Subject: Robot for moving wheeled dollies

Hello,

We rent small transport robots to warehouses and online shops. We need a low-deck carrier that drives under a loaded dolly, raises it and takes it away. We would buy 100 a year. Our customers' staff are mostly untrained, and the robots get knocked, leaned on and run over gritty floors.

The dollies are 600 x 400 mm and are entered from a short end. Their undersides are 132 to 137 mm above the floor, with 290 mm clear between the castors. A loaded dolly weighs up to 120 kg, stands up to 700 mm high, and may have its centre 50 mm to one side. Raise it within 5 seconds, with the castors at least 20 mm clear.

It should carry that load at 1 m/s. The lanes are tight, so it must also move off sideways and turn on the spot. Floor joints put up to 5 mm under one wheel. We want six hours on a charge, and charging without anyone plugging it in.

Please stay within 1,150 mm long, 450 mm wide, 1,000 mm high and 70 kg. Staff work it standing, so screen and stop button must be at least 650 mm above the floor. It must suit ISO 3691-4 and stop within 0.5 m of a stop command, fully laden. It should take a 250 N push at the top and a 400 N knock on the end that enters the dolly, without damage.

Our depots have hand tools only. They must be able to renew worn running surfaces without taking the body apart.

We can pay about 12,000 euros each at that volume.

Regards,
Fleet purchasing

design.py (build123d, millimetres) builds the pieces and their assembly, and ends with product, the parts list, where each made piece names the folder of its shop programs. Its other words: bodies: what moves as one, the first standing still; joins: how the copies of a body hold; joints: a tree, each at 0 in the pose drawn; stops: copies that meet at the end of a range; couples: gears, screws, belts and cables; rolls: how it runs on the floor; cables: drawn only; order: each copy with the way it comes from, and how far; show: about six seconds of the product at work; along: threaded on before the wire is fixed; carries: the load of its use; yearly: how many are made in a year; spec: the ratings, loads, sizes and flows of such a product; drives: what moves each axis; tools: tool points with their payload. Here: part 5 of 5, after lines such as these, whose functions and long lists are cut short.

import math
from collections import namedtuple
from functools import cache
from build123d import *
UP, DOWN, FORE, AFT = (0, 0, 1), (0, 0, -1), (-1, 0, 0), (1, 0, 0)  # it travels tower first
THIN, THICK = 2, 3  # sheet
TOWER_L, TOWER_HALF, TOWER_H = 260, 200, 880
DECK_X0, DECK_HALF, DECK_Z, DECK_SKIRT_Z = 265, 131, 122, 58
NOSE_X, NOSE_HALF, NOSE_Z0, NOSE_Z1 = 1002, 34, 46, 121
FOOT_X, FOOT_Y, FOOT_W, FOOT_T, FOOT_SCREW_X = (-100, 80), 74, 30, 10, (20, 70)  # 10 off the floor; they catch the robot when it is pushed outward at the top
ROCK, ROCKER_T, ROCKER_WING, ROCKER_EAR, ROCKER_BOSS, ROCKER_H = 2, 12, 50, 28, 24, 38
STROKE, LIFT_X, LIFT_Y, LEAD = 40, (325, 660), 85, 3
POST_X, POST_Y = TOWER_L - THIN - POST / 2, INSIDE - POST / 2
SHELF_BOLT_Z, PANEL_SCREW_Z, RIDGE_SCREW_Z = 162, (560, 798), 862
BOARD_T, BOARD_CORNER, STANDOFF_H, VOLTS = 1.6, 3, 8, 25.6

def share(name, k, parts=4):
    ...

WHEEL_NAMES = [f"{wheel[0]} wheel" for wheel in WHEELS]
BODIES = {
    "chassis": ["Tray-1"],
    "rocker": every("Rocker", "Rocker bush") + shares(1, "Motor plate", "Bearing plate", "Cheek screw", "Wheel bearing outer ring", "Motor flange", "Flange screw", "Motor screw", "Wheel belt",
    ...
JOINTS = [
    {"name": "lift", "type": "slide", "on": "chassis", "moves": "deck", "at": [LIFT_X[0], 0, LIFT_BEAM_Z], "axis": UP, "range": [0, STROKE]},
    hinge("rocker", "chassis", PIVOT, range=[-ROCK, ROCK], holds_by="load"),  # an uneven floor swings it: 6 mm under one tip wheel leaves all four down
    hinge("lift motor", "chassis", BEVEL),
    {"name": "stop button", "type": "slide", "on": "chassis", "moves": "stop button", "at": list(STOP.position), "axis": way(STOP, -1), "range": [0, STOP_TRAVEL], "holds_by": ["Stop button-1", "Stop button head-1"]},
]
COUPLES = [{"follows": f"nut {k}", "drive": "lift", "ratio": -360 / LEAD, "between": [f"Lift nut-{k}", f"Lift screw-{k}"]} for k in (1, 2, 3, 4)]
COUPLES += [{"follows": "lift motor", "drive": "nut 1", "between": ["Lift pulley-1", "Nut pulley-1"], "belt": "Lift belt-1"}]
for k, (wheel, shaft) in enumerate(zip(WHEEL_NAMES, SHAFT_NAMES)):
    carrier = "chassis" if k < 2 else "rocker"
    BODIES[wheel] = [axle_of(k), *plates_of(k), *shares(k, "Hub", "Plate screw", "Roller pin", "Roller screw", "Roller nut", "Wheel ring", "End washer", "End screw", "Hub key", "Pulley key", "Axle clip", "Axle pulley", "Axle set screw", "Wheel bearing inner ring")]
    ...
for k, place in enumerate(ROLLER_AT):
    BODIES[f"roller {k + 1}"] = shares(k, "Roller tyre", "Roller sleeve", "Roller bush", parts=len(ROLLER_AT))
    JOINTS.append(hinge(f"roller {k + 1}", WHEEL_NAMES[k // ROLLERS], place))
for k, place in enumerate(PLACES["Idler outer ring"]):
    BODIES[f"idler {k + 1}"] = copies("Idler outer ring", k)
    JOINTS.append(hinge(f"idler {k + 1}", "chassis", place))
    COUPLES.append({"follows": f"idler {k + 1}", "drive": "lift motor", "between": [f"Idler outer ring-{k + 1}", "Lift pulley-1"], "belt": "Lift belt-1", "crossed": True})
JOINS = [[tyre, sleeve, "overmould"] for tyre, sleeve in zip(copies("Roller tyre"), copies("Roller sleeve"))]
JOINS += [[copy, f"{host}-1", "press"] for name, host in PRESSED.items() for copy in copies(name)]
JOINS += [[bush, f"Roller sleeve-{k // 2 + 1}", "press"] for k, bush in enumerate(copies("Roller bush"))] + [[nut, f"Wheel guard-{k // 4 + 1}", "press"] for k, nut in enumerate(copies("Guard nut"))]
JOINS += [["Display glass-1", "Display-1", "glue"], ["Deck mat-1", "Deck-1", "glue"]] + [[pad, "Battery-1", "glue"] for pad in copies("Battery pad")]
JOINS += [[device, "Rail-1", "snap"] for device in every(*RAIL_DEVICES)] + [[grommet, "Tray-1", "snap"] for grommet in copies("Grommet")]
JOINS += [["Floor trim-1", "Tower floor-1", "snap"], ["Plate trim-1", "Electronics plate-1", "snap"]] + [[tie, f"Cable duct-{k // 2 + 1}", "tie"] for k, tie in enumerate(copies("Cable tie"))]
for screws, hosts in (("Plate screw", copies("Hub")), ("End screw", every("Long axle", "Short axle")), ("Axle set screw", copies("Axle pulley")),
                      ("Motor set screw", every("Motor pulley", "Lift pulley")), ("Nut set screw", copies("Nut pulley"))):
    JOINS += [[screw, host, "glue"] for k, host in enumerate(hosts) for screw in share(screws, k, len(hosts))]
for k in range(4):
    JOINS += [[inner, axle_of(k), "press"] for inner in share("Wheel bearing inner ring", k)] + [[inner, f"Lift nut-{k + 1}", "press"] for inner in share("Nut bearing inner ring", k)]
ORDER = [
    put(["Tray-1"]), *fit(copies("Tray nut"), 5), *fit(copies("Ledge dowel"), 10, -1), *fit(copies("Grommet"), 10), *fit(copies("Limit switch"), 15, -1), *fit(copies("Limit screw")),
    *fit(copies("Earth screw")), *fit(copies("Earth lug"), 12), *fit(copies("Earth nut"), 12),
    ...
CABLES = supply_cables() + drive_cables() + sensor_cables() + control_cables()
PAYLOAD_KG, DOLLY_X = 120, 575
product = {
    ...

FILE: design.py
    "bodies": BODIES,
    "joins": JOINS,
    "joints": JOINTS,
    "couples": COUPLES,
    "stops": [{"joint": "lift", "at": 0, "between": ["Lift beam-1", "Guide sleeve-1"]}, {"joint": "lift", "at": STROKE, "between": ["Guide post-1", "Guide sleeve-1"]},
              {"joint": "rocker", "at": -ROCK, "between": ["Rocker-1", "Tip bridge-1"]}, {"joint": "rocker", "at": ROCK, "between": ["Rocker-1", "Tip bridge-1"]}],
    # Wheels: 2.1 N m x 25/20 teeth x 0.97. Lift: 1.6 N m x 30/20 teeth x 0.95, through a 3 mm lead at 0.3.
    "drives": [*({"joint": wheel, "by": [f"Wheel gearhead-{k + 1}", f"Wheel motor shaft-{k + 1}"], "rated": 2.5, "peak": 5, "speed": 1150, "brake": True} for k, wheel in enumerate(WHEEL_NAMES)),
               {"joint": "lift", "by": ["Lift gearhead-1", "Lift motor shaft-1"], "rated": 1400, "peak": 2200, "speed": 10, "brake": True}],
    "tools": [{"on": "Deck-1", "at": [DOLLY_X, 0, DECK_Z], "payload_kg": PAYLOAD_KG}],
    "rolls": {"along": [1, 0, 0], "wheels": [[wheel, *share("Roller tyre", k)] for k, wheel in enumerate(WHEEL_NAMES)]},
    "carries": [{"on": ["Deck-1"], "newtons": 1200}],
    "cables": CABLES,
    "order": ORDER,
    "show": [{"move": {"roll": 500}, "seconds": 1.6}, {"move": {"lift": STROKE}, "seconds": 1.5}, {"move": {"roll": 0}, "seconds": 1.6}, {"move": {"lift": 0}, "seconds": 1.5}],
    "spec": {"size": [NOSE_X - FOOT_X[0], 2 * TOWER_HALF, TOWER_H], "grams": 60000, "volts": VOLTS, "run_hours": 6,
             "loads": [{"on": "Post-1", "newtons": 250, "way": FORE, "at": [TOWER_L - THIN, POST_Y, RIDGE_SCREW_Z]}, {"on": "Nose-1", "newtons": 400, "way": FORE, "at": [NOSE_X, 0, NOSE_Z1 - 8]}]},
}
